Hello,

We run flying schools and evening races for first-person-view pilots, and we keep and repair our own aircraft. We need a five-inch FPV quadcopter for both jobs, about 3,000 a year. It is a middle-priced machine. Pupils crash it daily, so what a repair costs us matters more than looks.

It must fly on the packs we already own: six cells, 22.2 V, 1400 mAh, 78 x 42 x 39 mm, 225 g, with an XT60 connector. We want at least three and a half minutes of hard flying, at a mean draw of 380 W. Each rotor should give 16 N for a few seconds, at about 32,000 rpm. Ready to fly, it should weigh no more than 650 g. With propellers and pack fitted, it must lie in a case bay of 340 x 310 x 80 mm.

Our spares set some interfaces. Propellers fit a 5 mm shaft with an M5 nut. Control boards use the 30.5 mm square pattern for M3. The camera is 19 mm wide with M2 side threads, and the 5.8 GHz video transmitter has M2 threads on a 20 mm square. Pilots set the camera by hand anywhere from level to 35 degrees up. The lens must not be the first thing to hit a wall.

A helper at the trackside should be able to replace a broken arm within ten minutes, with hand keys and no soldering. Packs are changed without tools and must stay on through rolls and inverted flight. Marshals need to see lights along the aircraft while it flies. It flies outdoors in dry weather, over grass, gravel and concrete.

The maker is a general machining and plastics shop that also places circuit boards. Everything has to come from its material list or be bought in. Its moulds do not reliably fill walls under 1 mm, and assembly is by hand.

Regards,
Fleet manager

The designer's answer:

**1. Loads that follow from the flying**

Four rotors at 16 N give 64 N. At an estimated 590 g the aircraft weighs 5.8 N, so full thrust is eleven times its weight. It presses the 225 g pack down with 0.225 × 64 / 0.59 = 24 N. Crash loads are larger and unknown, so I make the pieces that break cheap and quick to change.

The pack holds 22.2 × 1.4 = 31 Wh. Using 80% of it at 380 W gives 3.9 minutes.

**2. Rotor positions: wide rather than square**

The propellers sweep 129 mm. I put the motors 175 mm apart across and 148 mm apart fore and aft, 229 mm on the diagonal.

- A square on the same diagonal has 162 mm sides. Its blade tips would pass 1.4 mm from the top plate's nose, which lies at blade height. The wide layout leaves 7.6 mm.
- A square that fills the 310 mm bay has 181 mm sides and puts each motor 128 mm from the centre instead of 114.6 mm. That makes the arms longer and heavier and loads their roots more.

The fore-and-aft gap between discs is 19 mm.

**3. Four loose arms rather than one cross**

A one-piece frame is stiffer at the centre, but one broken arm means stripping the aircraft. Here each arm slides between a bottom and a middle plate, up to a centre key. One M3 arm screw and one M3 stack screw hold it, both driven from below into nuts pressed into the middle plate. One arm shape serves all four corners, because two of them lie upside down. The schools stock one spare.

The arm is 5.5 mm thick. Its weakest section is at the stack screw's hole, where 8 mm of width is left. Giving no credit to the plates' edges, 16 N × 93 mm = 1.49 N m there, over about 37 mm³, is 40 MPa. A 4 mm arm would see 77 MPa before any crash. The tip runs 2.9 mm past the motor's bell, so a blow straight along the arm lands on the tip and not on the bell.

**4. The sheet, and what it costs in strength**

These sections suit carbon-epoxy laminate, but the maker's list has none. The cheap sheet it routes is phenolic laminate, so the arms, key, top plate and camera plates are made of that. The arm's 40 MPa is under half of what breaks phenolic, but leaves out the hole's notch and fatigue. The two 2 mm lower plates are the problem: about the stack screw, a rotor levers the arm's root with 16 × 93 / 11 = 135 N. At the arm screw the plates are bent with 16 N × 104 mm = 1.66 N m. About 15 mm of width is left there, or 10 mm³ a plate, so a plate that took it all would see 166 MPa. Phenolic breaks at about 100 MPa, and FR4, the glass-epoxy sheet of the circuit boards, at about 300 MPa. These two plates are therefore routed from 2 mm FR4. They cost more than phenolic. Notches and fatigue must be worked out for arms and plates before release, and whichever falls short made thicker. The frame must still be load-tested at 16 N a rotor.

**5. Motors: direct drive, with a steel ring for the flux**

A gearbox would add mass and one more thing to break, so each propeller sits on its motor's shaft. The stator is a bought 22 x 7 mm unit of 1950 rpm/V, which gives 4.9 mN m per ampere.

- Lasting: 15 A gives about 0.075 N m. Thrust goes with torque, so that is about 16 × 0.075 / 0.19 = 6.3 N a rotor, over four times the weight in all.
- Peak: 40 A gives 0.19 N m. At 32,000 rpm that is 640 W at the shaft. Ideal air power for 16 N through this disc is 360 W, so the propeller must be 56% efficient.

An all-steel bell would carry the flux but is heavy. I use an aluminium bell with a 1.2 mm steel ring pressed in. The magnets sit inside the ring, so at full speed each presses outward with 22 N (0.17 g at 11.65 mm radius) and does not pull on its glue. The air gap is 0.2 mm.

Two 4 x 9 x 4 mm bearings carry the shaft. Lift passes through an M2 end screw into the lower bearing, then to a step in the base: 16 N on about 2 mm² is 8 MPa. Motor screws are 9 mm long and end flush with the 3.5 mm foot. A 10 mm screw would reach the coils, 0.4 mm above it.

**6. Pack on top, boards between the plates**

Under the frame, the pack would take every landing. On top it stands on a 1 mm rubber pad and is held by 19 x 46 mm of reclosable tape: 8.7 cm² × 15 N/cm² = 131 N. Thrust presses the pack onto the pad even in inverted flight.

A pack thrown off in a crash can hit someone or catch fire, so a 16 mm hook-and-loop strap backs up the tape. It is glued under the top plate, so that it stays with the aircraft, and doubles back on itself over the pack: 4.2 × 1.6 cm × 10 N/cm² = 67 N, or 134 N with both sides pulling. With the strap the whole aircraft is 74.9 mm high.

The speed controller rides 2.5 mm above the middle plate, with the flight controller above it, on silicone grommets on the 30.5 mm pattern. The nuts of the arm screws are sunk 1 mm, which keeps them 2 mm below the board.

**7. A camera cage that also guards the lens**

Two upright plates clamp the camera with one M2 screw a side. They are 0.08 mm taller than the standoffs, so floor and top plate nip them. The lens's outer edge swings at 15.9 mm from the pivot, and the top plate's nose reaches 17 mm ahead of it. The lens therefore stays behind the nose at every angle. A notch in the top plate lets it rise to 40 degrees.

**8. Leads and aerials**

- The pack's connector plugs into a panel plug under the top plate. The plug stands on its own leads, so the lid lifts off without wires.
- Three phase leads run from the speed controller to each arm's light board and on to the motor. The lamps feed from the phases, so they are lit only while that motor runs.
- Plug-in harnesses serve the flight controller, transmitter and receiver. A 2 A fuse guards the flight controller's supply.
- The video aerial leans back from a soft mount on the rear standoffs. The radio's dipole is stuck under the rear left arm.

**Making, at 3,000 a year**

- Arms, key, top plate and camera plates: routed phenolic laminate, with no tooling to pay for. The two lower plates are routed FR4. Inside corners are rounded for the cutter, and the tab slots have relief for square tabs.
- Standoffs, bases, bells and sleeves: turned 7075 aluminium; bases and bells are then milled.
- Shafts: stainless 420, turned, hardened and ground.
- Flux rings: mild steel, turned, with broached magnet pockets.
- Aerial mount: moulded TPU. Pad and light tapes: die-cut.
- Three board types: FR4, reflowed.
- Bought: propellers, stators, magnets, bearings, fasteners, camera, radio units, plugs, strap and pack. A current-limiting lead is to come loose in the box, but isn't in the model yet.

**Assembly and service**

1. Lay the key on the bottom plate. Add the middle plate with its nuts, transmitter and receiver, then the front short standoffs.
2. Slide in and screw each arm; fit the long standoffs.
3. Build and balance the motors; fit light boards and motors.
4. Fit and solder the speed controller; plug in the flight controller.
5. Drop in the camera cage, aerial and plug; glue the strap under the top plate and close with it.
6. Add pad, tape, propellers and pack; close the strap over the pack.

To change an arm, undo the arm screw, the stack screw and four motor screws, peel off the light board with its leads still soldered, and slide the arm out. The rear left arm also gives up its dipole.

**Check against the brief**

- Case bay: met, 304 x 277 x 74.9 mm in 340 x 310 x 80 mm, strap included.
- Mass: not shown. The estimate of 590 g is only 9% under the limit of 650 g; every piece must be weighed.
- Flight time: met on calculation with a fresh pack, 3.9 minutes at 380 W against 3.5. A pack that has lost over 11% misses it, so those in use must be measured.
- 16 N a rotor at 32,000 rpm: not shown. The frame's sums lack notches and fatigue, and the propeller's 56% is unproven. Frame, motor and propeller are to be tested.
- Interfaces: met, with a 5 mm shaft and M5 nut, 30.5 mm board pattern for M3, 19 mm camera and 20 mm transmitter pattern with M2, and XT60.
- Materials: met, all from the maker's list or bought in.
- Moulded walls of 1 mm: met. The aerial mount, the one part the shop moulds, is about 1.5 mm at its thinnest.
- Camera angle: met, level to 40 degrees against 35.
- Lens: met, behind the nose at every angle.
- Arm change in ten minutes: six screws and no soldering; time to be tested.
- Pack: changed without tools. It holds in flight on calculation, by the tape's 131 N or the strap's 67 N alone against its weight of 2.2 N; crashes are to be tested.
- Lights: fitted on every arm; visibility to be tested.
- Dry outdoor use: the bearings are shielded, but the boards lie open between the plates; grit is to be tested.
- Price and repair cost: not costed; both must be before release.
- 3,000 a year by hand: open. With 168,000 magnets to glue, the hours must be worked out.

Weak spots in the model as it stands:

- The speed controller lies outside the propellers' discs and relies on the airstream of flight for cooling. Its temperature must be measured on the first sample.
- The main supply has no fuse, and bursts of 160 A pass a 60 A plug for seconds. A fuse that opened in flight would drop the aircraft, so racing quadcopters fly without one. A short can still start a fire, so this stays open until the schools have been asked whether they will fly unfused. The first power-up after each build or repair must go through the current-limiting lead, still to be added, and after a crash the pack must be unplugged until the leads have been looked over. At 160 A a plug contact of about 0.5 mΩ makes 13 W, which warms its 2 g of brass by some 17 °C a second. The flight controller's firmware, not yet part of this design, must therefore allow 3 s at full draw, about 50 °C, and then hold 60 A; the allowance is to refill in 30 s below 60 A. At 60 A the rotors still lift over four times the weight. The plug's temperature must be measured on the first sample, and both times corrected by it.
- The propeller's tip is 0.9 mm thick and its trailing edge 0.3 mm, under what the shop's mould fills reliably. The propellers are therefore bought from a propeller maker, and their thrust must be tested.

Besides the open points above, four tests hold up its release: the frame at 16 N a rotor, the propellers' thrust, the plug's temperature in bursts, and the pack's hold in a crash. Please let nobody fly it before they are passed and the question of the fuse is settled.

design.py (build123d, millimetres) builds the pieces and their assembly, and ends with product, the parts list, where each made piece names the folder of its shop programs. Its other words: bodies: what moves as one, the first standing still; joins: how the copies of a body hold; joints: a tree, each at 0 in the pose drawn; holds_by: the pair that keeps a setting, or hand, or load; stops: copies that meet at the end of a range; cables: drawn only; order: each copy with the way it comes from, and how far; show: about six seconds of the product at work; yearly: how many are made in a year; spec: the ratings, loads, sizes and flows of such a product; drives: what moves each axis; balances: it walks, flies, swims or balances; tolerances: datums, sizes and fits that matter, by piece. Part 1 of 2:

FILE: design.py
"""Five-inch FPV freestyle quadcopter, 6S. The nose points to -y; the aircraft's left is +x."""
import functools
from math import atan2, cos, degrees, hypot, radians, sin, sqrt, tan

from build123d import *


# ---- Layout
MOTOR_X, MOTOR_Y = 87.5, 74
REACH = hypot(MOTOR_X, MOTOR_Y)
ARM_ANGLE = degrees(atan2(MOTOR_Y, MOTOR_X))
CORNERS = [(1, -1), (-1, -1), (-1, 1), (1, 1)]  # front left, front right, rear right, rear left
STACK = 30.5  # standard flight stack square, M3
CLEAR_M3, CLEAR_M2_5, CLEAR_M2 = 3.2, 2.7, 2.2

# ---- Heights
PLATE_T, ARM_T = 2, 5.5
BUTTON_H, WASHER_T, WASHER_D = 1.65, 0.8, 9
LONG_POST = 26
SHORT_POST = LONG_POST - ARM_T - PLATE_T
BOTTOM_Z = BUTTON_H + WASHER_T
ARM_Z = BOTTOM_Z + PLATE_T
MIDDLE_Z = ARM_Z + ARM_T
DECK_Z = MIDDLE_Z + PLATE_T
TOP_Z = ARM_Z + LONG_POST
ROOF_Z = TOP_Z + PLATE_T

# ---- Arm; x runs outward from the aircraft's centre. Edges are rows of (x, half width, corner radius).
ARM_ROOT = 6.5
ARM_SCREW = 10.5
ARM_EDGE = [(ARM_ROOT, 5, 1.5), (22, 5.6, 30), (42, 6.7, 60), (94, 6, 25), (108, 10.5, 8), (121.5, 9, 8), (132, 3.5, 3.5)]
ARM_CHAMFER = 0.8
TIP_HOLE_X, TIP_HOLE_D = 127, 3.5
MOTOR_PCD, RELIEF_D = 16, 7  # standard motor mount: four M3 on a 16 mm circle
KEY_PLAY, KEY_R, KEY_NECK = 0.05, 1.5, 4

# ---- Plates; edges are the +x half, nose to tail, as (x, y, corner radius)
POST_D, POST_THREAD = 5, 7.5
NOSE_POST, CAGE_POST, WAIST_POST, TAIL_POST = (11, -75.3), (10, -44.7), (10, 30), (10, 76.8)
LOBE = STACK / 2 + 6.25
WAIST = 17.5
SPACER_W = 8
FLANK = [(LOBE, -10, 5), (WAIST, -5, 5), (WAIST, 5, 5), (LOBE, 10, 5)]
BOTTOM_EDGE = [(4.8, -79, 0.9), (4.8, -80.5, 0.5), (15.6, -80.5, 4.8), (15.6, -73.5, 4), (14.8, -71, 4), (14.8, -LOBE, 2),
               (LOBE, -LOBE, 4.5), *FLANK, (LOBE, LOBE, 4.4), (14, LOBE, 3), (14, WAIST_POST[1] + SPACER_W / 2, SPACER_W / 2)]
MIDDLE_EDGE = [(5, -WAIST, 5), (10, -LOBE, 5), (LOBE, -LOBE, 6.2), *FLANK, (LOBE, LOBE, 4.4), (15, LOBE, 2), (14.8, 39, 6),
               (16.3, 43, 4), (14.6, 48, 6), (14.6, 60, 6), (16.3, 65, 4), (14.8, 69, 6), (14, 81, 4), (6, 81, 2), (4, 78.5, 2)]
TOP_EDGE = [(6.8, -66.5, 3), (6.8, -80, 3.6), (15.3, -80, 4.6), (15.3, -73.5, 4), (14.3, -71, 4), (14.3, 81, 4.2), (6, 81, 2), (4, 78.5, 2)]
FLOOR_WINDOW = [(-4.8, -69.7), (4.8, -69.7), (0, -60)]
FLOOR_WINDOW_PITCH, FLOOR_WINDOWS = 15, 3
WINDOW_R = 1.2
DIAMOND = (16, 20)  # air window under the video transmitter
SLIT_W, SLIT_L = 1.4, 5.4
SLITS = [(0, -51), (0, -63), (-3.6, -57.5), (3.6, -57.5), (0, -33.5)]
TAB_Y, TAB_L, TAB_PLAY, DOGBONE_R = -60.3, 9.6, 0.1, 0.75
NUT_SHANK, NUT_H, NUT_D, NUT_PRESS = 4.2, 1.5, 6.3, 0.1  # serrated M3 press nut
NUT_SEAT_D, NUT_SINK = 6.6, 1  # the arm screws' nuts are sunk, clear of the speed controller's tracks
SINK_D = 6.72  # ISO 10642 M3

# ---- Camera and its plates
CAMERA_W = 19  # standard micro camera
PIVOT_Y, PIVOT_H = -63, 14.5
TILT, TILT_UP, TILT_DOWN = 10, 40, -19.5
CAMERA_FRONT, CAMERA_BACK, CAMERA_R = 5.5, 9, 2
LENS_D, LENS_FROM, LENS_TO, BARREL_D, GLASS_D = 14, 10.5, 14.5, 12, 8
CAMERA_SEAM, CAMERA_SCREWS = -2.5, 14
CHEEK_FRONT, CHEEK_BACK, CHEEK_CUT = -72.3, -47.6, 4
CHEEK_NIP = 0.08  # taller than the posts, so that floor and lid clamp the camera's plates
CHEEK_WINDOW_Y, CHEEK_WINDOW_L, CHEEK_WINDOW_H, CHEEK_WEB = -59, 21, 5.6, 2.2

# ---- Motor 2207, 1950 rpm/V
BEARING_D, BEARING_BORE, BEARING_W = 9, 4, 4  # 684ZZ
HOUSING_D, JOURNAL_D = BEARING_D - 0.01, BEARING_BORE - 0.005  # about N6 and g5
FOOT_T, FOOT_D, LOBE_R, LOBE_BLEND = 3.5, 14, 2.8, 2
TUBE_D, TUBE_H, TUBE_STEP_D, SHOULDER_D = 11, 13, 7.8, 12.4
LOW_BEARING_Z = 0.6
SHAFT_Z = LOW_BEARING_Z + 0.5  # short of the face of the narrowest bearings, so that the end screw clamps the inner rings
SLEEVE_Z = LOW_BEARING_Z + BEARING_W
SLEEVE_L, SLEEVE_BELLY, SLEEVE_BORE = TUBE_H - BEARING_W - SLEEVE_Z, 7.5, 4.1
STATOR_D, STATOR_H, STATOR_Z, TEETH = 22, 7, 5.3, 12
YOKE_D, TOOTH_W, SHOE_T, SLOT_GAP, COIL_END, COIL_TURNS = 13.4, 1.9, 0.7, 1.3, 1.4, 4
GLUE_GAP, AIR_GAP = 0.05, 0.2
MAGNETS, MAGNET_T, MAGNET_ARC = 14, 0.9, 18
MAGNET_OD = STATOR_D + 2 * (AIR_GAP + MAGNET_T)
RING_ID, RIB_D, POCKET_ARC = MAGNET_OD + GLUE_GAP, MAGNET_OD - 0.6, MAGNET_ARC + 0.3  # each magnet lies between two ribs
BELL_BORE, RING_PRESS, RING_H = 26.6, 0.04, 8
RING_OD, RING_Z = BELL_BORE + RING_PRESS, STATOR_Z + STATOR_H - RING_H
PUTTY_T, PUTTY_H = 0.7, 0.9
BELL_D, BELL_Z, BELL_RIM_D, BELL_WAIST_Z = 29, 4.1, 28, 10.5
SKIRT_R, SHOULDER_R, CROWN_D, CROWN_Z = 42, 6.3, 25.2, 15
CEILING_Z, CEILING_D, LEDGE_D = 14.2, 22, 23.6  # the ring stops on the ledge
SEAT_Z, SEAT_D, SEAT_STEP = 17.6, 11, 0.4
SPOKES, SPOKE_W, WINDOW_IN, WINDOW_OUT, WINDOW_CORNER = 9, 1.3, 6.1, 12.2, 0.9
SHAFT_D, SHAFT_TOP, SHAFT_PRESS = 5, 32, 0.03
COLLAR_D, LAND_D, LAND_H, JOURNAL_R = 7, 5.4, 0.4, 0.15
THREAD_L, END_THREAD_L, END_HOLE_L = 8.5, 5.5, 7
SOCKET_AF, SOCKET_L, HOLLOW_L = 2.5, 2.5, 3.5  # solid where the nut pulls
END_WASHER_T = 0.3
LEAD_IN = 0.3

# ---- Propeller 5.1 x 3.5 x 3; z from its seat
HUB_D, HUB_FOOT_D, HUB_H, HUB_BORE = 13.4, 11.2, 7, 5.1
BORE_TAPER = 0.08  # draft
HUB_TAPER_H = 2.6
BLADES, DRAFT = 3, 1
TRAILING_EDGE, CREST = 0.3, 0.3  # a round nose up to the thickest point, at this share of the chord, then a taper to the trailing edge
TAPER_POWER = 5
# radius, leading edge, trailing edge, height of mid chord, angle, thickness, camber; the root swells into the hub
BLADE = [(4.5, 3.6, -4, 4.4, 12, 3.6, 0.05), (6.5, 3.7, -4.2, 4.4, 15, 3.5, 0.1), (8.5, 4.4, -4.9, 4.3, 19, 3, 0.2), (12, 5.5, -5.9, 3.9, 24, 2.1, 0.4),
         (20, 6.8, -7, 3.8, 22, 1.6, 0.5), (30, 7, -6.6, 4.1, 19.5, 1.35, 0.45), (40, 6.6, -5.2, 4.4, 17.5, 1.2, 0.35),
         (50, 5.3, -3.8, 4.4, 15.5, 1.15, 0.25), (58, 3.6, -3.1, 3.8, 13.5, 1.1, 0.15), (64.5, 1, -2.7, 3, 12, 0.9, 0.1)]
BLADE_ANGLES = [50, 10, 50, 10]
SPOKE_ANGLES = [1, 19, 13, 5]

# ---- Board stack
BOARD_T, BOARD_HOLE = 1.6, 4
GROMMET_D, GROMMET_LOW, GROMMET_HIGH, GROMMET_BORE = 5.4, 1, 2.4, 2.6
GROMMET_H = GROMMET_LOW + BOARD_T + GROMMET_HIGH
ESC_Z = DECK_Z + NUT_H + GROMMET_LOW
FC_Z = ESC_Z + GROMMET_H
ESC_W, ESC_L, ESC_R = 45, 42, 4.5
ESC_TAIL_W, ESC_TAIL_Y = 15, 27.2
PHASE_PAD_X, PHASE_PITCH, PHASE_HOLE = 20.8, 4.9, 1.2
BATTERY_PAD, BATTERY_HOLE = (4.1, 23), 2.8  # behind the flight controller
FC_W, FC_R = 39, 4.25
SOCKET_H = 1.5  # wire height in a JST SH socket
HARNESS_X, VIDEO_SOCKET_Y, RADIO_SOCKET_Y = 4.5, 4.5, -5.5
CAP_D, CAP_L, CAP_X, CAP_Y = 10, 16, -6.5, -23.5  # y of its sealed end; the vent faces the nose
CAP_LEG_Y, CAP_PITCH, CAP_HOLE = -19.6, 5, 0.9
CAP_LEGS = [(CAP_X + side * CAP_PITCH / 2, CAP_LEG_Y) for side in (1, -1)]
TONGUE_FROM, TONGUE_TO, TONGUE_Y = -8.5, -1.5, -35.5  # the board runs on under the capacitor
BED_T, BED_W, BED_L = 0.4, 5, 10

# ---- Light board
LIGHT_L, LIGHT_W, LIGHT_T, LIGHT_R, LIGHT_X, TAPE_T = 72, 8, 1.2, 0.5, 65.5, 0.5
LAMPS, LAMP_PITCH, LAMP_ROWS = 24, 2.5, 3
LIGHT_PAD_X, LIGHT_PAD_PITCH, LIGHT_PAD_L, LIGHT_PAD_W = 33, 2.65, 5.2, 2
PHASE_WIRE, BATTERY_WIRE = 1.7, 3.6

# ---- Battery, pad, plug
PAD_T = 1
PAD_HALF, PAD_NOTCH = 13.6, 7.2  # the countersunk screws come out through notches
NOTCH_X, NOTCH_FROM, NOTCH_TO = WAIST_POST[0] - PAD_NOTCH / 2, WAIST_POST[1] - PAD_NOTCH / 2, WAIST_POST[1] + PAD_NOTCH / 2
PAD_EDGE = [(4.7, -47, 1.5), (5.8, -40.5, 2), (PAD_HALF, -38.8, 2), (PAD_HALF, NOTCH_FROM, 1), (NOTCH_X, NOTCH_FROM, 3.5), (NOTCH_X, NOTCH_TO, 3.5),
            (PAD_HALF, NOTCH_TO, 1), (PAD_HALF, 73, 4), (4.6, 73, 2), (4.6, 44, 2)]  # its fork round the plug
PAD_EYE_Y, PAD_EYE_W, PAD_EYE_L = -32.5, 5.4, 10
FASTENER_W, FASTENER_L, FASTENER_Y = 19, 46, -0.5  # reclosable tape in a window of the pad
PAD_WINDOW = [(sx * (FASTENER_W + 1) / 2, FASTENER_Y + sy * (FASTENER_L + 1) / 2, 1) for sx, sy in CORNERS]
BATTERY_W, BATTERY_L, BATTERY_H, BATTERY_Y, CELLS = 42, 78, 39, 4.5, 6
BATTERY_NOSE_R, BATTERY_TAIL_R, BATTERY_EDGE_R = 1.5, 5, 1.2
BATTERY_Z = ROOF_Z + PAD_T
STRAP_W, STRAP_T, STRAP_BEND = 16, 1.2, 14.4  # it bends up just outside the top plate's edge
PLUG_Y, PLUG_PINS, PLUG_SCREWS = 57.5, 7.2, 20.5  # XT60 panel plug
PLUG_W, PLUG_L, PLUG_H, PLUG_PLAY, FLANGE_L, FLANGE_T = 8.2, 15.6, 9, 0.2, 27, 3
SHEATH_W, SHEATH_L, SHEATH_H, LEAD_X = 12, 14, 4.5, 3.6  # the cover over its solder cups
PLUG_Z, GRIP_H = TOP_Z - FLANGE_T, 7
PACK_LEAD_X, PACK_LEAD_Z, PACK_LEAD_PITCH = 14, BATTERY_Z + 28, 4  # the pack's leads leave at one side, with slack to pull the plug
BALANCE_AT, BALANCE_W, BALANCE_T, BALANCE_H = (6, BATTERY_Y + BATTERY_L / 2, BATTERY_Z + 4), 19.8, 4.1, 7.5  # JST XH, seven ways

# ---- Video and radio
VTX_Y, VTX_W, VTX_H, VTX_HOLES = 55, 25.5, 10, 20  # standard 20 mm square, M2
VTX_RIBS, VTX_RIB_PITCH = 7, 3
UFL_AT, UFL_D, UFL_H = (10, 9), 2, 1.25  # standard U.FL socket
ANTENNA_AT, ANTENNA_LEAN = (0, 92.5, 46.5), 33  # middle of the cap's underside
ANTENNA_CAP_D, ANTENNA_CAP_H, STEM_D, STEM_TOP_D, STEM_L, STEM_CONE = 19, 12, 3.6, 6, 30, 20
MOUNT_H, MOUNT_EYE_D, MOUNT_WEB, MOUNT_GRIP = 10.5, 9, 4, 0.3
BOSS_W, BOSS_FROM, BOSS_TO = 7, -5, 10
RECEIVER_Y, RECEIVER_W, RECEIVER_T = 35, 10.5, 2.5
AERIAL_ALONG, AERIAL_L, AERIAL_D, AERIAL_HUB = 46, 58, 2.2, (7, 14, 3)  # half-wave dipole under the rear left arm

UP = (Align.CENTER, Align.CENTER, Align.MIN)
DOWN = (Align.CENTER, Align.CENTER, Align.MAX)


def on_arm(corner, along, across=0.0, z=0.0):
    """A point on an arm; across counts toward the nose or tail."""
    a = radians(ARM_ANGLE)
    return [corner[0] * (along * cos(a) - across * sin(a)), corner[1] * (along * sin(a) + across * cos(a)), z]


def heading(corner):
    return degrees(atan2(corner[1] * MOTOR_Y, corner[0] * MOTOR_X))


def pair(*points):
    return [(side * x, y) for x, y in points for side in (1, -1)]


def square(side, y=0.0):
    return [(sx * side / 2, y + sy * side / 2) for sx, sy in CORNERS]


ARM_SCREWS = [tuple(on_arm(c, ARM_SCREW)[:2]) for c in CORNERS]
STACK_SCREWS = square(STACK)
STACK_IN_ARM = tuple(Vector(STACK / 2, STACK / 2).rotate(Axis.Z, -ARM_ANGLE))[:2]
MOTOR_HOLES = square(MOTOR_PCD * cos(radians(45)))
LONG_POSTS, SHORT_POSTS = pair(NOSE_POST, CAGE_POST), pair(WAIST_POST, TAIL_POST)
VTX_SCREWS = square(VTX_HOLES, VTX_Y)
PLUG_HOLES = [(0, PLUG_Y + side * PLUG_SCREWS / 2) for side in (-1, 1)]
PHASE_PADS = [(sx * PHASE_PAD_X, sy * (k + 0.5) * PHASE_PITCH) for sx, sy in CORNERS for k in range(3)]
CHEEK_X = (CAMERA_W + PLATE_T) / 2


def rounded(corners):
    """A polygon of (x, y, radius) corners."""
    with BuildSketch() as shape:
        Polygon(*[c[:2] for c in corners], align=None)
        for x, y, r in corners:
            if r:
                fillet(shape.vertices().sort_by_distance((x, y, 0))[0], r)
    return shape.sketch


def both_sides(half):
    return rounded(half + [(-x, y, r) for x, y, r in reversed(half)])


def diamond(y):
    w, h = DIAMOND[0] / 2, DIAMOND[1] / 2
    return rounded([(w, y, 2), (0, y + h, 2), (-w, y, 2), (0, y - h, 2)])


def tab_slots():
    w, h = PLATE_T + TAB_PLAY, TAB_L + TAB_PLAY
    with BuildSketch() as slots:
        with Locations(*pair((CHEEK_X, TAB_Y))):
            Rectangle(w, h)
            with Locations((0, h / 2 - DOGBONE_R), (0, DOGBONE_R - h / 2)):
                SlotCenterToCenter(w, 2 * DOGBONE_R)  # relief for the tab's square corners
    return slots.sketch


# ---- Frame

def make_arm():
    with BuildPart() as arm:
        extrude(rounded([(x, -y, r) for x, y, r in ARM_EDGE] + ARM_EDGE[::-1]), ARM_T)
        chamfer(arm.edges().group_by(Axis.Z)[0] + arm.edges().group_by(Axis.Z)[-1], ARM_CHAMFER)
        with Locations((ARM_SCREW, 0), STACK_IN_ARM, *[(REACH + x, y) for x, y in MOTOR_HOLES]):
            Hole(CLEAR_M3 / 2)
        with Locations((REACH, 0)):
            Hole(RELIEF_D / 2)
        with Locations((TIP_HOLE_X, 0)):
            Hole(TIP_HOLE_D / 2)
    return arm.part


def make_centre_key():
    """The arms' roots stop on its head. Its cross bar ties the two lower plates together under the posts that carry the battery."""
    flat, neck, bar = ARM_ROOT - KEY_PLAY, KEY_NECK / 2, SPACER_W / 2
    x, y = flat / cos(radians(ARM_ANGLE)), flat / sin(radians(ARM_ANGLE))
    end, front, back = WAIST_POST[0] + bar, WAIST_POST[1] - bar, WAIST_POST[1] + bar
    half = [(x, 0, KEY_R), (neck, y * (1 - neck / x), KEY_R), (neck, front, 3), (end, front, bar - 0.1), (end, back, bar - 0.1)]
    with BuildPart() as key:
        extrude(rounded([(0, -y, KEY_R), *half, *[(-u, v, r) for u, v, r in reversed(half)]]), ARM_T)
        with Locations((0, 0), *pair(WAIST_POST)):
            Hole(CLEAR_M3 / 2)
    return key.part


def make_bottom_plate():
    with BuildPart() as plate:
        extrude(both_sides(BOTTOM_EDGE), PLATE_T)
        for k in range(FLOOR_WINDOWS):
            extrude(rounded([(x, y + k * FLOOR_WINDOW_PITCH, WINDOW_R) for x, y in FLOOR_WINDOW]), PLATE_T, mode=Mode.SUBTRACT)
        extrude(tab_slots(), PLATE_T, mode=Mode.SUBTRACT)
        with Locations(*LONG_POSTS, *pair(WAIST_POST), *ARM_SCREWS, *STACK_SCREWS):
            Hole(CLEAR_M3 / 2)
    return plate.part


def make_middle_plate():
    with BuildPart() as plate:
        extrude(both_sides(MIDDLE_EDGE), PLATE_T)
        extrude(diamond(VTX_Y), PLATE_T, mode=Mode.SUBTRACT)
        with Locations(*ARM_SCREWS, *STACK_SCREWS):
            Hole((NUT_SHANK - NUT_PRESS) / 2)
        with Locations(*[(x, y, PLATE_T) for x, y in ARM_SCREWS]):
            Cylinder(NUT_SEAT_D / 2, NUT_SINK, align=DOWN, mode=Mode.SUBTRACT)
        with Locations(*SHORT_POSTS):
            Hole(CLEAR_M3 / 2)
        with Locations(*VTX_SCREWS):
            Hole(CLEAR_M2 / 2)
    return plate.part


def make_top_plate():
    with BuildPart() as plate:
        extrude(both_sides(TOP_EDGE), PLATE_T)
        extrude(tab_slots(), PLATE_T, mode=Mode.SUBTRACT)
        with BuildSketch():
            with Locations(*SLITS):
                SlotOverall(SLIT_L, SLIT_W, rotation=90)
            with Locations((0, PLUG_Y)):
                RectangleRounded(PLUG_W + 2 * PLUG_PLAY, PLUG_L + 2 * PLUG_PLAY, DOGBONE_R)  # the plug's shell
        extrude(amount=PLATE_T, mode=Mode.SUBTRACT)
        with Locations(*LONG_POSTS, *pair(TAIL_POST)):
            Hole(CLEAR_M3 / 2)
        with Locations(*[(x, y, PLATE_T) for x, y in pair(WAIST_POST)]):
            CounterSinkHole(CLEAR_M3 / 2, SINK_D / 2, counter_sink_angle=90)  # flush under the battery
        with Locations(*PLUG_HOLES):
            Hole(CLEAR_M2_5 / 2)
    return plate.part


def make_camera_plate():
    """Lies flat: x is the aircraft's y, y is the height above the nose floor."""
    h, front, back = LONG_POST + CHEEK_NIP, TAB_Y - TAB_L / 2, TAB_Y + TAB_L / 2
    w = CHEEK_WINDOW_L / 2
    with BuildPart() as plate:
        extrude(rounded([(CHEEK_FRONT + CHEEK_CUT, 0, 1), (CHEEK_BACK, 0, 0.5), (CHEEK_BACK, h, 0.5), (CHEEK_FRONT + CHEEK_CUT, h, 1),
                         (CHEEK_FRONT, h - CHEEK_CUT, 2), (CHEEK_FRONT, CHEEK_CUT, 2)]), PLATE_T)
        with BuildSketch():
            with Locations((TAB_Y, h / 2)):
                RectangleRounded(TAB_L, LONG_POST + 2 * PLATE_T, 0.3)
        extrude(amount=PLATE_T)
        with BuildSketch():
            with Locations(*[(x, y) for x in (front - DOGBONE_R, back + DOGBONE_R) for y in (0, h)]):
                Circle(DOGBONE_R)  # relief at the tab's root
        extrude(amount=PLATE_T, mode=Mode.SUBTRACT)
        for base, apex in ((CHEEK_WEB, CHEEK_WEB + CHEEK_WINDOW_H), (h - CHEEK_WEB, h - CHEEK_WEB - CHEEK_WINDOW_H)):
            window = [(CHEEK_WINDOW_Y - w, base, DOGBONE_R), (CHEEK_WINDOW_Y + w, base, DOGBONE_R), (CHEEK_WINDOW_Y, apex, 2)]
            extrude(rounded(window), PLATE_T, dir=(0, 0, 1), mode=Mode.SUBTRACT)
        with Locations((PIVOT_Y, PIVOT_H + CHEEK_NIP / 2)):
            Hole(CLEAR_M2 / 2)
    return plate.part


def standoff(length):
    with BuildPart() as post:
        Cylinder(POST_D / 2, length, align=UP)
        chamfer(post.edges().filter_by(GeomType.CIRCLE), 0.2)
        Cylinder(1.5, POST_THREAD, align=UP, mode=Mode.SUBTRACT)  # M3
        with Locations((0, 0, length)):
            Cylinder(1.5, POST_THREAD, align=DOWN, mode=Mode.SUBTRACT)
        Hole(1.25)
    return post.part


def make_long_standoff():
    return standoff(LONG_POST)


def make_short_standoff():
    return standoff(SHORT_POST)


def make_battery_pad():
    with BuildPart() as pad:
        extrude(both_sides(PAD_EDGE), PAD_T)
        with BuildSketch():
            with Locations((0, PAD_EYE_Y)):
                SlotOverall(PAD_EYE_L, PAD_EYE_W, rotation=90)
            add(rounded(PAD_WINDOW))
        extrude(amount=PAD_T, mode=Mode.SUBTRACT)
    return pad.part


STEM_AXIS = Vector(0, sin(radians(ANTENNA_LEAN)), cos(radians(ANTENNA_LEAN)))
MOUNT_AT = Vector(0, TAIL_POST[1], TOP_Z - MOUNT_H)
SOCKET_MOUTH = Vector(ANTENNA_AT) - MOUNT_AT - STEM_AXIS * (STEM_CONE + 0.7)


def mount_body():
    with BuildPart() as body:
        with BuildSketch() as plan:
            with Locations(*pair((TAIL_POST[0], 0))):
                Circle(MOUNT_EYE_D / 2)
            Rectangle(2 * TAIL_POST[0], MOUNT_WEB)
            with Locations((0, (BOSS_FROM + BOSS_TO) / 2)):
                SlotOverall(BOSS_TO - BOSS_FROM, BOSS_W, rotation=90)
            fillet([v for v in plan.vertices() if abs(abs(v.Y) - MOUNT_WEB / 2) < 0.01], 0.8)
        extrude(amount=MOUNT_H, taper=1)
        split(bisect_by=Plane(SOCKET_MOUTH, z_dir=STEM_AXIS), keep=Keep.BOTTOM)
    return body.part


def sleeve_cores():
    return [Solid.make_cone((POST_D - MOUNT_GRIP) / 2 + 0.05, (POST_D - MOUNT_GRIP) / 2 - 0.05, MOUNT_H, Plane((x, 0, 0))) for x, _ in pair(TAIL_POST)]


def make_antenna_mount():
    with BuildPart() as mount:
        add(mount_body())
        add(sleeve_cores(), mode=Mode.SUBTRACT)
        with Locations(Plane(SOCKET_MOUTH, z_dir=STEM_AXIS)):
            Hole((STEM_D - MOUNT_GRIP) / 2)
    return mount.part


# ---- Motor

def turned(profile):
    """The half section through (radius, z) points, ready to revolve."""
    with BuildSketch(Plane.XZ) as section:
        Polygon(*profile, align=None)
    return section.sketch


def motor_foot():
    with BuildSketch() as foot:
        Circle(FOOT_D / 2)
        with PolarLocations(MOTOR_PCD / 4, 4, 45):
            SlotCenterToCenter(MOTOR_PCD / 2, 2 * LOBE_R)
        fillet([v for v in foot.vertices() if abs(hypot(v.X, v.Y) - FOOT_D / 2) < 0.01 and abs(v.Y) > 0.01], LOBE_BLEND)
    return foot.sketch


def make_motor_base():
    tube, seat, step = TUBE_D / 2, HOUSING_D / 2, TUBE_STEP_D / 2
    with BuildPart() as base:
        extrude(motor_foot(), FOOT_T)
        revolve(turned([(0, 0), (SHOULDER_D / 2, 0), (SHOULDER_D / 2, STATOR_Z), (tube, STATOR_Z), (tube, TUBE_H - LEAD_IN), (tube - LEAD_IN, TUBE_H), (0, TUBE_H)]), Axis.Z)
        low, high = LOW_BEARING_Z + BEARING_W, TUBE_H - BEARING_W
        revolve(turned([(0, 0), (seat + LEAD_IN, 0), (seat, LEAD_IN), (seat, low), (step, low), (step, high), (seat, high),
                        (seat, TUBE_H - LEAD_IN), (seat + LEAD_IN, TUBE_H), (0, TUBE_H)]), Axis.Z, mode=Mode.SUBTRACT)
        with Locations(*MOTOR_HOLES):
            Cylinder(1.5, FOOT_T, align=UP, mode=Mode.SUBTRACT)  # M3
    return base.part


def bell_window():
    with BuildSketch() as window:
        Circle(WINDOW_OUT)
        Circle(WINDOW_IN, mode=Mode.SUBTRACT)
        half = radians(180 / SPOKES)
        apex = SPOKE_W / 2 / sin(half)
        Polygon((apex, 0), (apex + BELL_D, -BELL_D * tan(half)), (apex + BELL_D, BELL_D * tan(half)), align=None, mode=Mode.INTERSECT)
        fillet(window.vertices(), WINDOW_CORNER)
    return window.sketch


def make_bell():
    bore, ledge_z = BELL_BORE / 2, RING_Z + RING_H
    with BuildPart() as bell:
        with BuildSketch(Plane.XZ):
            with BuildLine():
                RadiusArc((BELL_RIM_D / 2, BELL_Z), (BELL_D / 2, BELL_WAIST_Z), -SKIRT_R)
                RadiusArc((BELL_D / 2, BELL_WAIST_Z), (CROWN_D / 2, CROWN_Z), -SHOULDER_R)
                Polyline((CROWN_D / 2, CROWN_Z), (SEAT_D / 2 + SEAT_STEP, SEAT_Z - SEAT_STEP), (SEAT_D / 2, SEAT_Z), (SHAFT_D / 2, SEAT_Z),
                         (SHAFT_D / 2, CEILING_Z + LEAD_IN), (SHAFT_D / 2 + LEAD_IN, CEILING_Z), (CEILING_D / 2, CEILING_Z), (LEDGE_D / 2, ledge_z),
                         (bore, ledge_z), (bore, BELL_Z + LEAD_IN), (bore + LEAD_IN, BELL_Z), (BELL_RIM_D / 2, BELL_Z))
            make_face()
        revolve(axis=Axis.Z)
        with BuildSketch(Plane.XY.offset(ledge_z)):
            with PolarLocations(0, SPOKES):
                add(bell_window())
        extrude(amount=SEAT_Z, mode=Mode.SUBTRACT)
    return bell.part


def sector(inner, outer, height, arc):
    """A piece of a ring, centred on the x axis."""
    with BuildPart() as piece:
        with BuildSketch(Plane.XZ.rotated((0, 0, -arc / 2))):
            with Locations((inner, 0)):
                Rectangle(outer - inner, height, align=Align.MIN)
        revolve(axis=Axis.Z, revolution_arc=arc)
    return piece.part


def make_flux_ring():
    pocket = sector(RIB_D / 2 - 1, RING_ID / 2, RING_H, POCKET_ARC)
    with BuildPart() as ring:
        Cylinder(RING_OD / 2, RING_H, align=UP)
        chamfer(ring.edges().filter_by(GeomType.CIRCLE), LEAD_IN)
        Hole(RIB_D / 2)
        with PolarLocations(0, MAGNETS):
            add(pocket, mode=Mode.SUBTRACT)
    return ring.part


SHAFT_PROFILE = [(JOURNAL_D / 2 - LEAD_IN, SHAFT_Z), (JOURNAL_D / 2, SHAFT_Z + LEAD_IN), (JOURNAL_D / 2, TUBE_H), (LAND_D / 2, TUBE_H),
                 (LAND_D / 2, TUBE_H + LAND_H), (COLLAR_D / 2, TUBE_H + LAND_H), (COLLAR_D / 2, CEILING_Z),
                 ((SHAFT_D + SHAFT_PRESS) / 2, CEILING_Z), ((SHAFT_D + SHAFT_PRESS) / 2, SEAT_Z - LEAD_IN), (SHAFT_D / 2, SEAT_Z),
                 (SHAFT_D / 2, SHAFT_TOP - 0.5), (SHAFT_D / 2 - 0.5, SHAFT_TOP)]


def make_shaft():
    with BuildPart() as shaft:
        revolve(turned([(0, SHAFT_Z), *SHAFT_PROFILE, (0, SHAFT_TOP)]), Axis.Z)
        fillet(shaft.edges().filter_by(GeomType.CIRCLE).filter_by_position(Axis.Z, TUBE_H - 0.01, TUBE_H + 0.01).sort_by(SortBy.RADIUS)[0], JOURNAL_R)
        with Locations((0, 0, SHAFT_Z)):
            Cylinder(1, END_THREAD_L, align=UP, mode=Mode.SUBTRACT)  # M2
            Cylinder(0.8, END_HOLE_L, align=UP, mode=Mode.SUBTRACT)
        with Locations((0, 0, SHAFT_TOP)):
            Cylinder(SOCKET_AF / 2, HOLLOW_L, align=DOWN, mode=Mode.SUBTRACT)
        with BuildSketch(Plane.XY.offset(SHAFT_TOP)):
            RegularPolygon(SOCKET_AF / 2 + 0.01, 6, major_radius=False)  # for a 2.5 hex key
        extrude(amount=-SOCKET_L, mode=Mode.SUBTRACT)
    return shaft.part


def make_bearing_sleeve():
    """As long as the step between the outer rings. Its belly keeps it near the axis while the rotor is out."""
    with BuildPart() as sleeve:
        Cylinder(LAND_D / 2, SLEEVE_L, align=UP)
        with Locations((0, 0, SLEEVE_L / 2)):
            Cylinder(SLEEVE_BELLY / 2, SLEEVE_L - 2 * LAND_H)
        Hole(SLEEVE_BORE / 2)
    return sleeve.part


def make_magnet():
    return sector(MAGNET_OD / 2 - MAGNET_T, MAGNET_OD / 2, STATOR_H, MAGNET_ARC)


def make_balancing_putty():
    """Laid on the ring's free band, under the magnets. The balancing machine sets its place and its weight."""
    return sector(RING_ID / 2 - PUTTY_T, RING_ID / 2, PUTTY_H, MAGNET_ARC)


def make_stator_core():
    with BuildPart() as core:
        with BuildSketch():
            Circle(STATOR_D / 2)
            Circle(STATOR_D / 2 - SHOE_T, mode=Mode.SUBTRACT)
            with PolarLocations(STATOR_D / 2, TEETH, 180 / TEETH):
                Rectangle(4, SLOT_GAP, mode=Mode.SUBTRACT)
            with PolarLocations(STATOR_D / 4, TEETH):
                Rectangle(STATOR_D / 2 - SHOE_T, TOOTH_W)
            Circle(YOKE_D / 2)
            Circle((TUBE_D + GLUE_GAP) / 2, mode=Mode.SUBTRACT)
        extrude(amount=STATOR_H)
    return core.part


def make_windings():
    inner, outer = YOKE_D / 2 + 0.2, STATOR_D / 2 - SHOE_T - 0.35
    pitch = (outer - inner) / COIL_TURNS
    with BuildPart() as coil:
        for k in range(COIL_TURNS):  # the turns of wire stand side by side
            r, end = inner + k * pitch, COIL_END - 0.1 * (COIL_TURNS - 1 - k)
            width = 2 * (r + pitch / 3) * tan(radians(180 / TEETH)) - 0.5
            with BuildSketch(Plane.YZ.offset(r)):
                SlotOverall(STATOR_H + 2 * end, width, rotation=90)
            extrude(amount=pitch)
            fillet(coil.edges().group_by(Axis.X)[-1], pitch / 2)
        Box(STATOR_D, TOOTH_W, STATOR_H, mode=Mode.SUBTRACT)
    with BuildPart() as windings:
        with Locations((0, 0, STATOR_H / 2)):
            with PolarLocations(0, TEETH):
                add(coil.part)
        revolve(turned([(inner + 0.3, -1), (inner + 1.3, -1), (inner + 1.3, -0.3), (inner + 0.3, -0.3)]), Axis.Z)  # the links between coils
    return windings.part


def tube(outside, bore, height):
    with BuildPart() as ring:
        Cylinder(outside / 2, height, align=UP)
        Hole(bore / 2)
    return ring.part


def make_inner_ring():
    with BuildPart() as ring:
        add(tube(5.6, BEARING_BORE, BEARING_W))
        chamfer(ring.edges().filter_by(GeomType.CIRCLE).group_by(SortBy.RADIUS)[0], JOURNAL_R)
    return ring.part


def make_outer_ring():
    with BuildPart() as ring:
        Cylinder(BEARING_D / 2, BEARING_W, align=UP)
        chamfer(ring.edges().filter_by(GeomType.CIRCLE), 0.3)
        Hole(2.9)
    return ring.part


# ---- Propeller

def blade_line(row, hand, skin, at):
    """Points of a section's upper (skin 1), mean (0) or lower (-1) line; at runs from the leading edge, 0, to the trailing edge, 1."""
    r, lead, trail, height, angle, thick, camber = row
    points = []
    for s in at:
        y = lead + (trail - lead) * s
        u = min(max(s, 0), 1)
        full = thick * sqrt(1 - (1 - u / CREST) ** 2) if u < CREST else thick - (thick - TRAILING_EDGE) * ((u - CREST) / (1 - CREST)) ** TAPER_POWER
        z = height + (y - (lead + trail) / 2) * tan(radians(angle)) + camber * 4 * s * (1 - s)
        points.append((r, hand * y, z + skin * full / 2))
    return points


def blade(hand):
    steps = [k / 10 for k in range(11)]
    chord = [(1 - cos(radians(150 * t))) / (1 - cos(radians(150))) for t in steps]
    sections = []
    for row in BLADE:
        skin = blade_line(row, hand, 1, chord)[::-1] + blade_line(row, hand, -1, chord)[1:]
        sections.append(Wire([Edge.make_spline(skin, parameters=[-t for t in steps[::-1]] + steps[1:]), Edge.make_line(skin[-1], skin[0])]))
    return Solid.make_loft(sections)


@functools.cache
def propeller(hand):
    """hand 1 lifts when it turns anticlockwise, seen from above."""
    slope = tan(radians(DRAFT))
    with BuildPart() as prop:
        revolve(turned([(HUB_BORE / 2 + BORE_TAPER, 0), (HUB_FOOT_D / 2, 0), (HUB_D / 2, HUB_TAPER_H), (HUB_D / 2 - slope * (HUB_H - HUB_TAPER_H), HUB_H),
                        (HUB_BORE / 2, HUB_H)]), Axis.Z)  # the bore fits the standard 5 mm propeller shaft
        with PolarLocations(0, BLADES):
            add(blade(hand))
    return prop.part


def make_propeller_cw():
    return propeller(-1)


def make_propeller_ccw():
    return propeller(1)


# ---- Boards

def make_speed_controller():
    w, h, tail = ESC_W / 2, ESC_L / 2, ESC_TAIL_W / 2
    half = [(w, -h, ESC_R), (w, h, ESC_R), (tail, h, 1), (tail, ESC_TAIL_Y, 1)]
    tongue = [(TONGUE_FROM, -h, 1), (TONGUE_FROM, TONGUE_Y, 1.5), (TONGUE_TO, TONGUE_Y, 1.5), (TONGUE_TO, -h, 1)]
    with BuildPart() as board:
        extrude(rounded(half + [(-x, y, r) for x, y, r in reversed(half)] + tongue), BOARD_T)
        with Locations(*STACK_SCREWS):
            Hole(BOARD_HOLE / 2)
        with Locations(*CAP_LEGS):
            Hole(CAP_HOLE / 2)
        with Locations(*pair(BATTERY_PAD)):
            Hole(BATTERY_HOLE / 2)
        with Locations(*PHASE_PADS):
            Hole(PHASE_HOLE / 2)  # under the solder
    return board.part


def make_flight_controller():
    with BuildPart() as board:
        with BuildSketch():
            RectangleRounded(FC_W, FC_W, FC_R)
        extrude(amount=BOARD_T)
        with Locations(*STACK_SCREWS):
            Hole(BOARD_HOLE / 2)
    return board.part


def make_light_board():
    with BuildPart() as board:
        with BuildSketch():
            RectangleRounded(LIGHT_L, LIGHT_W, LIGHT_R)
        extrude(amount=LIGHT_T)
    return board.part


def make_light_tape():
    with BuildPart() as tape:
        with BuildSketch():
            RectangleRounded(LIGHT_L, LIGHT_W, LIGHT_R)
        extrude(amount=TAPE_T)
    return tape.part


# ---- Bought parts

def screw(d, length, head, socket=0.0, socket_z=0.0):
    """head: (radius, z) points from its rim up to its top face."""
    tip, top = 0.12 * d, head[-1][1]
    with BuildPart() as part:
        with BuildSketch(Plane.XZ):
            with BuildLine():
                Polyline(head[-1], (0, top), (0, -length), (d / 2 - tip, -length), (d / 2, tip - length), (d / 2, head[0][1]), *head[:2])
                if len(head) == 4:
                    ThreePointArc(*head[1:])
                else:
                    Line(head[1], head[2])
            make_face()
        revolve(axis=Axis.Z)
        with BuildSketch(Plane.XY.offset(top)):
            if socket:
                RegularPolygon(socket / 2, 6, major_radius=False)
            else:
                Rectangle(d, d / 4)
                Rectangle(d / 4, d)
        extrude(amount=socket_z - top, mode=Mode.SUBTRACT)
    return part.part


def make_button_screw(length):
    return screw(3, length, [(2.85, 0), (2.85, 0.25), (2.2, 1.1), (1.25, BUTTON_H)], 2, 0.55)  # ISO 7380 M3


def make_plug_screw():
    return screw(2.5, 5, [(2.35, 0), (2.35, 0.2), (1.8, 0.95), (1, 1.4)], 1.5, 0.5)  # ISO 7380 M2.5


def make_pan_screw():
    return screw(2, 5, [(2, 0), (2, 0.65), (1.75, 1.2), (1.2, 1.6)], socket_z=0.6)  # ISO 7045 M2


def make_shaft_screw():
    return screw(2, 5, [(2.6, 0), (2.6, 0.7), (2.2, 1.1)], 1.5, 0.2)  # its head reaches over the bearing's inner ring


def make_countersunk_screw():
    sink = (SINK_D - 3) / 2
    with BuildPart() as part:
        revolve(turned([(0, -8), (1.15, -8), (1.5, -7.65), (1.5, -sink), (SINK_D / 2, 0), (0, 0)]), Axis.Z)  # ISO 10642 M3 x 8
        with BuildSketch():
            RegularPolygon(1, 6, major_radius=False)
        extrude(amount=-1.1, mode=Mode.SUBTRACT)
    return part.part


def make_press_nut():
    with BuildPart() as nut:
        Cylinder(NUT_D / 2, NUT_H, align=UP)
        Cylinder(NUT_SHANK / 2, 0.9, align=DOWN)
        Hole(1.5)
    return nut.part


def make_propeller_nut():
    with BuildPart() as nut:
        with BuildSketch():
            RegularPolygon(4.5, 6, major_radius=False)
        extrude(amount=1)
        chamfer(nut.edges().group_by(Axis.Z)[-1], 0.4)
        with BuildSketch():
            RegularPolygon(4, 6, major_radius=False)
        extrude(amount=6)
        chamfer(nut.edges().group_by(Axis.Z)[-1], 0.4)
        revolve(turned([(0, 6), (3.5, 6), (2.9, 7), (0, 7)]), Axis.Z)  # the collar over the nylon ring
        Hole(SHAFT_D / 2)
    return nut.part


def make_grommet():
    r, waist, top = GROMMET_D / 2, BOARD_HOLE / 2, GROMMET_LOW + BOARD_T
    with BuildPart() as grommet:
        revolve(turned([(GROMMET_BORE / 2, 0), (r, 0), (r, GROMMET_LOW), (waist, GROMMET_LOW), (waist, top), (r, top), (r, GROMMET_H - 0.4),
                        (r - 0.4, GROMMET_H), (GROMMET_BORE / 2, GROMMET_H)]), Axis.Z)
    return grommet.part


def make_solder_joint():
    with BuildPart() as bead:
        with BuildSketch(Plane.XZ):
            with BuildLine():
                Polyline((0, 1.8), (0, 0), (1.5, 0))
                ThreePointArc((1.5, 0), (1.3, 1.15), (0, 1.8))
            make_face()
        revolve(axis=Axis.Z)
    return bead.part


CAP_AXIS = Plane((CAP_X, CAP_Y, BED_T + CAP_D / 2), z_dir=(0, -1, 0))


def make_capacitor():
    """z = 0 is the top of the speed controller."""
    axis_z, leg = CAP_AXIS.origin.Z, CAP_HOLE / 2 - 0.15
    with BuildPart() as cap:
        with BuildSketch(CAP_AXIS):
            Circle(CAP_D / 2)
        extrude(amount=CAP_L)
        fillet(cap.edges().filter_by(GeomType.CIRCLE), 0.6)
        with Locations(CAP_AXIS.offset(1.8)):
            Torus(CAP_D / 2 + 0.4, 0.8, mode=Mode.SUBTRACT)  # the crimp round its seal
        for x, y in CAP_LEGS:
            with BuildLine() as path:
                FilletPolyline((x, CAP_Y - 1, axis_z), (x, CAP_Y + 1.2, axis_z), (x, y, 0.8), (x, y, -BOARD_T - 0.5), radius=0.8)
            with BuildSketch(Plane((x, CAP_Y - 1, axis_z), z_dir=(0, 1, 0))):
                Circle(leg)
            sweep(path=path.line)
    return cap.part


def make_capacitor_bed():
    with BuildPart() as bed:
        with Locations((CAP_X + 0.7, TONGUE_Y + 0.5 + BED_L / 2)):
            Box(BED_W, BED_L, 2, align=UP)
        with BuildSketch(CAP_AXIS):
            Circle(CAP_D / 2)
        extrude(amount=CAP_L, mode=Mode.SUBTRACT)
    return bed.part


def make_camera():
    """The pivot is the x axis; the lens looks along -y."""
    with BuildPart() as camera:
        with BuildSketch(Plane.YZ):
            with Locations(((CAMERA_BACK - CAMERA_FRONT) / 2, 0)):
                RectangleRounded(CAMERA_FRONT + CAMERA_BACK, CAMERA_W, CAMERA_R)
        extrude(amount=CAMERA_W / 2, both=True)
        with BuildSketch(Plane.XZ.offset(-CAMERA_SEAM)):
            Rectangle(CAMERA_W + 1, CAMERA_W + 1)
            Rectangle(CAMERA_W - 0.5, CAMERA_W - 0.5, mode=Mode.SUBTRACT)
        extrude(amount=0.3, mode=Mode.SUBTRACT)  # the seam between face and case
        with Locations((0, CAMERA_SEAM - 0.9, CAMERA_W / 2)):
            with GridLocations(6, 0, 2, 1):
                Box(2.4, 0.8, 0.8, mode=Mode.SUBTRACT)  # the face's two latches
        with Locations(Plane.XZ.offset(CAMERA_FRONT)):
            with GridLocations(CAMERA_SCREWS, CAMERA_SCREWS - 2, 2, 2):  # the face's screws, each in its recess
                Cylinder(1.3, 1.6, mode=Mode.SUBTRACT)
                with Locations((0, 0, -0.8)):
                    Cylinder(1, 0.6, align=UP)
                for w, h in ((1.3, 0.3), (0.3, 1.3)):
                    Box(w, h, 1, mode=Mode.SUBTRACT)
        with BuildSketch():
            Polygon((0, 0), (0, 0.6 - LENS_TO), (GLASS_D / 2 + 0.4, 0.6 - LENS_TO), (LENS_D / 2 - 1.2, -LENS_TO), (LENS_D / 2 - 0.5, -LENS_TO), (LENS_D / 2, 0.5 - LENS_TO),
                    (LENS_D / 2, -LENS_FROM), (BARREL_D / 2, -LENS_FROM), (BARREL_D / 2, -CAMERA_FRONT - 1.5), (LENS_D / 2, -CAMERA_FRONT - 1.5), (LENS_D / 2, 0), align=None)
        revolve(axis=Axis.Y)
        with Locations(Plane.YZ.offset(CAMERA_W / 2), Plane.ZY.offset(CAMERA_W / 2)):
            Hole(1, 4)  # M2
    return camera.part


def make_lens():
    face = 0.6 - LENS_TO
    with BuildPart() as lens:
        with BuildSketch():
            with BuildLine():
                Polyline((0, face - 1.6), (0, face), (GLASS_D / 2, face))
                RadiusArc((GLASS_D / 2, face), (0, face - 1.6), 5.8)
            make_face()
        revolve(axis=Axis.Y)
    return lens.part


def make_video_transmitter():
    with BuildPart() as unit:
        with BuildSketch():
            RectangleRounded(VTX_W, VTX_W, 1.2)
        extrude(amount=VTX_H)
        chamfer(unit.edges().group_by(Axis.Z)[-1], 0.4)
        with GridLocations(VTX_W, VTX_RIB_PITCH, 2, VTX_RIBS):
            Box(1, 1.2, VTX_H, align=UP, mode=Mode.SUBTRACT)  # ribbed flanks
        with Locations((0, 0, VTX_H)):
            with GridLocations(VTX_RIB_PITCH, 0, 5, 1):
                Box(1.4, VTX_W - 6, 2, mode=Mode.SUBTRACT)  # cooling grooves
        with Locations((*UFL_AT, VTX_H)):
            Cylinder(UFL_D / 2, UFL_H, align=UP)
        with Locations(*square(VTX_HOLES)):
            Cylinder(1, 4, align=UP, mode=Mode.SUBTRACT)  # M2
    return unit.part


def make_coax_plug():
    """U.FL; its ferrule points along -y."""
    with BuildPart() as plug:
        Cylinder(UFL_D / 2 + 0.4, 2, align=UP)
        with Locations((0, -1.5, 1.2)):
            Box(1.5, 3, 1.5)
        Cylinder(UFL_D / 2, UFL_H, align=UP, mode=Mode.SUBTRACT)
    return plug.part


def make_antenna():
    with BuildPart() as antenna:
        Cylinder(ANTENNA_CAP_D / 2, ANTENNA_CAP_H, align=UP)
        fillet(antenna.edges().filter_by(GeomType.CIRCLE), 1.2)
        revolve(turned([(0, -STEM_L), (STEM_D / 2 - LEAD_IN, -STEM_L), (STEM_D / 2, LEAD_IN - STEM_L), (STEM_D / 2, -STEM_CONE),
                        (STEM_TOP_D / 2, -1), (STEM_TOP_D / 2 + 1, 0), (0, 0)]), Axis.Z)
    return antenna.part


def make_receiver():
    with BuildPart() as receiver:
        Box(RECEIVER_W, RECEIVER_W, RECEIVER_T, align=UP)
        fillet(receiver.edges().filter_by(Axis.Z), 0.8)
    return receiver.part


def make_radio_aerial():
    with BuildPart() as aerial:
        Box(*AERIAL_HUB, align=DOWN)
        fillet(aerial.edges().filter_by(Axis.Z), 1.5)
        with Locations((0, 0, -AERIAL_HUB[2] / 2)):
            Cylinder(AERIAL_D / 2, AERIAL_L, rotation=(90, 0, 0))
    return aerial.part


def make_fastener():
    """One half of the tape, as thick as it is when closed."""
    with BuildPart() as half:
        with BuildSketch():
            RectangleRounded(FASTENER_W, FASTENER_L, 1)
        extrude(amount=PAD_T / 2)
    return half.part


def make_battery():
    with BuildPart() as pack:
        extrude(both_sides([(BATTERY_W / 2, -BATTERY_L / 2, BATTERY_NOSE_R), (BATTERY_W / 2, BATTERY_L / 2, BATTERY_TAIL_R)]), BATTERY_H)
        fillet(pack.edges().group_by(Axis.Z)[0] + pack.edges().group_by(Axis.Z)[-1], BATTERY_EDGE_R)
        with Locations((0, 0, BATTERY_H + 5.9)):
            with GridLocations((BATTERY_W - 2) / CELLS, 0, CELLS - 1, 1):
                Cylinder(6, BATTERY_L - 6, rotation=(90, 0, 0), mode=Mode.SUBTRACT)  # the sleeve dips between the cells
    return pack.part


def make_balance_plug():
    with BuildPart() as plug:
        Box(BALANCE_W, BALANCE_T, BALANCE_H, align=(Align.CENTER, Align.MIN, Align.MIN))
        with Locations((0, BALANCE_T / 2, 0)):
            with GridLocations(2.5, 0, CELLS + 1, 1):
                Box(1, 1, BALANCE_H - 2, align=UP, mode=Mode.SUBTRACT)
    return plug.part

def make_strap_lower_run():
    """Lies flat: y is the height. It runs under the top plate, from one lower edge of the pack to the other."""
    side, t = BATTERY_W / 2, STRAP_T
    half = [(STRAP_BEND, TOP_Z, 0), (side, BATTERY_Z, 0), (side + t, BATTERY_Z, 0), (side + t, BATTERY_Z - 0.65 * t, 0), (STRAP_BEND + t / 4, TOP_Z - t, 0)]
    with BuildPart() as run:
        extrude(both_sides(half), STRAP_W / 2, both=True)
    return run.part


def make_strap_upper_run():
    """Lies flat like the lower run. Over the pack the strap is double, where it grips itself."""
    side, top, t = BATTERY_W / 2, BATTERY_Z + BATTERY_H, STRAP_T
    half = [(side, top, 1), (side, BATTERY_Z, 0), (side + t, BATTERY_Z, 0), (side + t, top + 2 * t, 2)]
    with BuildPart() as run:
        extrude(both_sides(half), STRAP_W / 2, both=True)
    return run.part


def xt60(inset):
    """The keyed outline of an XT60 shell. As in the standard, plus lies at the square end and minus at the bevelled end."""
    w, h = PLUG_W / 2 - inset, PLUG_L / 2 - inset
    return both_sides([(w, -h, 0.4), (w, h - 2.4, 0.4), (w - 2.4, h, 0.4)])


def make_panel_plug():
    with BuildPart() as plug:
        with BuildSketch():
            RectangleRounded(PLUG_W, FLANGE_L, 2.5)
        extrude(amount=FLANGE_T)
        with BuildSketch():
            RectangleRounded(SHEATH_W, SHEATH_L, 1.5)
        extrude(amount=-SHEATH_H)
        extrude(xt60(0), PLUG_H)
        extrude(Pos(0, 0, FLANGE_T) * xt60(0.9), PLUG_H, mode=Mode.SUBTRACT)
        with GridLocations(0, PLUG_PINS, 1, 2):
            Cylinder(1.75, PLUG_H - 0.5, align=UP)
        with GridLocations(0, PLUG_SCREWS, 1, 2):
            Hole(1.25)  # M2.5
    return plug.part


def make_battery_plug():
    with BuildPart() as plug:
        extrude(Pos(0, 0, FLANGE_T + 0.2) * xt60(0.95), PLUG_H - FLANGE_T)
        extrude(Pos(0, 0, PLUG_H) * xt60(0), GRIP_H)
        with GridLocations(0, PLUG_PINS, 1, 2):
            Cylinder(1.75, PLUG_H, align=UP, mode=Mode.SUBTRACT)
    return plug.part


def motor_at(corner, z=0.0, turn=0.0):
    return Location((corner[0] * MOTOR_X, corner[1] * MOTOR_Y, MIDDLE_Z + z), (0, 0, turn))


def arm_at(corner):
    """One arm serves all four corners: the front left and rear right ones lie upside down."""
    flipped = corner[0] * corner[1] < 0
    return Location((0, 0, MIDDLE_Z if flipped else ARM_Z), (0, 0, heading(corner))) * Rot(180 * flipped, 0, 0)


def from_below(x, y, z):
    return Location((x, y, z), (180, 0, 0))


PIVOT = (0, PIVOT_Y, ARM_Z + PIVOT_H)
CAMERA_AT = Location(PIVOT, (-TILT, 0, 0))
BEARING_ZS = (LOW_BEARING_Z, TUBE_H - BEARING_W)
UFL_SEAT = Vector(UFL_AT[0], VTX_Y + UFL_AT[1], DECK_Z + VTX_H)
AERIAL_AT = Vector(on_arm(CORNERS[3], AERIAL_ALONG, 0, ARM_Z))

if __name__ == "__main__":
    arm, camera_plate, long_standoff, short_standoff = make_arm(), make_camera_plate(), make_long_standoff(), make_short_standoff()
    screw_8, screw_9, screw_10, screw_16, screw_22 = (make_button_screw(length) for length in (8, 9, 10, 16, 22))
    pan_screw, sunk_screw, plug_screw, press_nut = make_pan_screw(), make_countersunk_screw(), make_plug_screw(), make_press_nut()
    shaft_screw, washer, end_washer = make_shaft_screw(), tube(WASHER_D, CLEAR_M3, WASHER_T), tube(5, CLEAR_M2, END_WASHER_T)
    base, core, windings, inner_ring, outer_ring = make_motor_base(), make_stator_core(), make_windings(), make_inner_ring(), make_outer_ring()
    bell, flux_ring, magnet, shaft, nut = make_bell(), make_flux_ring(), make_magnet(), make_shaft(), make_propeller_nut()
    sleeve, putty, cw, ccw, fastener = make_bearing_sleeve(), make_balancing_putty(), make_propeller_cw(), make_propeller_ccw(), make_fastener()
    grommet, solder, light_board, light_tape = make_grommet(), make_solder_joint(), make_light_board(), make_light_tape()
    assembly = Compound(children=[
        Location((0, 0, BOTTOM_Z)) * make_bottom_plate(),  # Bottom plate-1
        Location((0, 0, ARM_Z)) * make_centre_key(),  # Centre key-1
        *[arm_at(c) * arm for c in CORNERS],  # Arm
        Location((0, 0, MIDDLE_Z)) * make_middle_plate(),  # Middle plate-1
        *[Location((x, y, DECK_Z - NUT_SINK)) * press_nut for x, y in ARM_SCREWS],  # Press nut
        *[Location((x, y, DECK_Z)) * press_nut for x, y in STACK_SCREWS],  # Press nut
        *[Location((x, y, BUTTON_H)) * washer for x, y in STACK_SCREWS],  # Load washer
        *[from_below(x, y, BOTTOM_Z) * screw_10 for x, y in ARM_SCREWS],  # Arm screw, thread lock
        *[from_below(x, y, BUTTON_H) * screw_22 for x, y in STACK_SCREWS],  # Stack screw, thread lock
        *[Location((x, y, ARM_Z)) * long_standoff for x, y in LONG_POSTS],  # Long standoff
        *[Location((x, y, DECK_Z)) * short_standoff for x, y in SHORT_POSTS],  # Short standoff
        *[from_below(x, y, BOTTOM_Z) * screw_8 for x, y in LONG_POSTS],  # Standoff screw, thread lock
        *[from_below(x, y, BOTTOM_Z) * screw_16 for x, y in pair(WAIST_POST)],  # Waist screw, thread lock
        *[from_below(x, y, MIDDLE_Z) * screw_8 for x, y in pair(TAIL_POST)],  # Standoff screw, thread lock
        *[Location((x, y, ROOF_Z)) * screw_8 for x, y in LONG_POSTS + pair(TAIL_POST)],  # Standoff screw, thread lock
        *[Location((x, y, ROOF_Z)) * sunk_screw for x, y in pair(WAIST_POST)],  # Countersunk screw, thread lock
        Location((0, 0, TOP_Z)) * make_top_plate(),  # Top plate-1
        *[Location(Plane.YZ.offset(side * CHEEK_X - PLATE_T / 2)) * Pos(0, ARM_Z - CHEEK_NIP / 2) * camera_plate for side in (1, -1)],  # Camera plate
        CAMERA_AT * make_camera(),  # Camera-1
        CAMERA_AT * make_lens(),  # Camera lens-1
        *[Location((side * (CAMERA_W / 2 + PLATE_T), *PIVOT[1:]), (0, side * 90, 0)) * pan_screw for side in (1, -1)],  # Camera screw, thread lock
        *[motor_at(c, 0, heading(c)) * base for c in CORNERS],  # Motor base
        *[motor_at(c, -ARM_T, heading(c)) * from_below(x, y, 0) * screw_9 for c in CORNERS for x, y in MOTOR_HOLES],  # Motor screw, thread lock
        *[motor_at(c, STATOR_Z, heading(c)) * core for c in CORNERS],  # Stator
        *[motor_at(c, STATOR_Z, heading(c)) * windings for c in CORNERS],  # Stator windings
        *[motor_at(c, z) * outer_ring for c in CORNERS for z in BEARING_ZS],  # Bearing outer ring
        *[motor_at(c, z) * inner_ring for c in CORNERS for z in BEARING_ZS],  # Bearing inner ring
        *[motor_at(c, SLEEVE_Z) * sleeve for c in CORNERS],  # Bearing sleeve
        *[motor_at(c) * shaft for c in CORNERS],  # Motor shaft
        *[motor_at(c, 0, a) * bell for c, a in zip(CORNERS, SPOKE_ANGLES)],  # Motor bell
        *[motor_at(c, RING_Z) * flux_ring for c in CORNERS],  # Rotor flux ring
        *[motor_at(c, STATOR_Z, k * 360 / MAGNETS) * magnet for c in CORNERS for k in range(MAGNETS)],  # Rotor magnet
        *[motor_at(c, RING_Z) * putty for c in CORNERS],  # Balancing putty
        *[motor_at(c, LOW_BEARING_Z - END_WASHER_T) * end_washer for c in CORNERS],  # Shaft washer
        *[motor_at(c) * from_below(0, 0, LOW_BEARING_Z - END_WASHER_T) * shaft_screw for c in CORNERS],  # Shaft screw, thread lock
        *[motor_at(c, SEAT_Z, a) * cw for c, a in zip(CORNERS[::2], BLADE_ANGLES[::2])],  # Propeller CW
        *[motor_at(c, SEAT_Z, a) * ccw for c, a in zip(CORNERS[1::2], BLADE_ANGLES[1::2])],  # Propeller CCW
        *[motor_at(c, SEAT_Z + HUB_H, a) * nut for c, a in zip(CORNERS, BLADE_ANGLES)],  # Propeller lock nut
        Location((0, 0, ESC_Z)) * make_speed_controller(),  # Speed controller-1
        Location((0, 0, FC_Z)) * make_flight_controller(),  # Flight controller-1
        *[Location((x, y, z - GROMMET_LOW)) * grommet for z in (ESC_Z, FC_Z) for x, y in STACK_SCREWS],  # Grommet
        *[Location((x, y, ESC_Z + BOARD_T)) * solder for x, y in PHASE_PADS],  # Solder joint
        Location((0, 0, ESC_Z + BOARD_T)) * make_capacitor(),  # Capacitor-1
        Location((0, 0, ESC_Z + BOARD_T)) * make_capacitor_bed(),  # Capacitor bed-1
        *[Location(on_arm(c, LIGHT_X, 0, MIDDLE_Z), (0, 0, heading(c))) * light_tape for c in CORNERS],  # Light tape
        *[Location(on_arm(c, LIGHT_X, 0, MIDDLE_Z + TAPE_T), (0, 0, heading(c))) * light_board for c in CORNERS],  # Light board
        Location((0, VTX_Y, DECK_Z)) * make_video_transmitter(),  # Video transmitter-1
        *[from_below(x, y, MIDDLE_Z) * pan_screw for x, y in VTX_SCREWS],  # Transmitter screw, thread lock
        Location(MOUNT_AT) * make_antenna_mount(),  # Antenna mount-1
        Location(ANTENNA_AT, (-ANTENNA_LEAN, 0, 0)) * make_antenna(),  # Antenna-1
        Location(UFL_SEAT) * make_coax_plug(),  # Antenna plug-1
        Location((0, RECEIVER_Y, DECK_Z)) * make_receiver(),  # Receiver-1
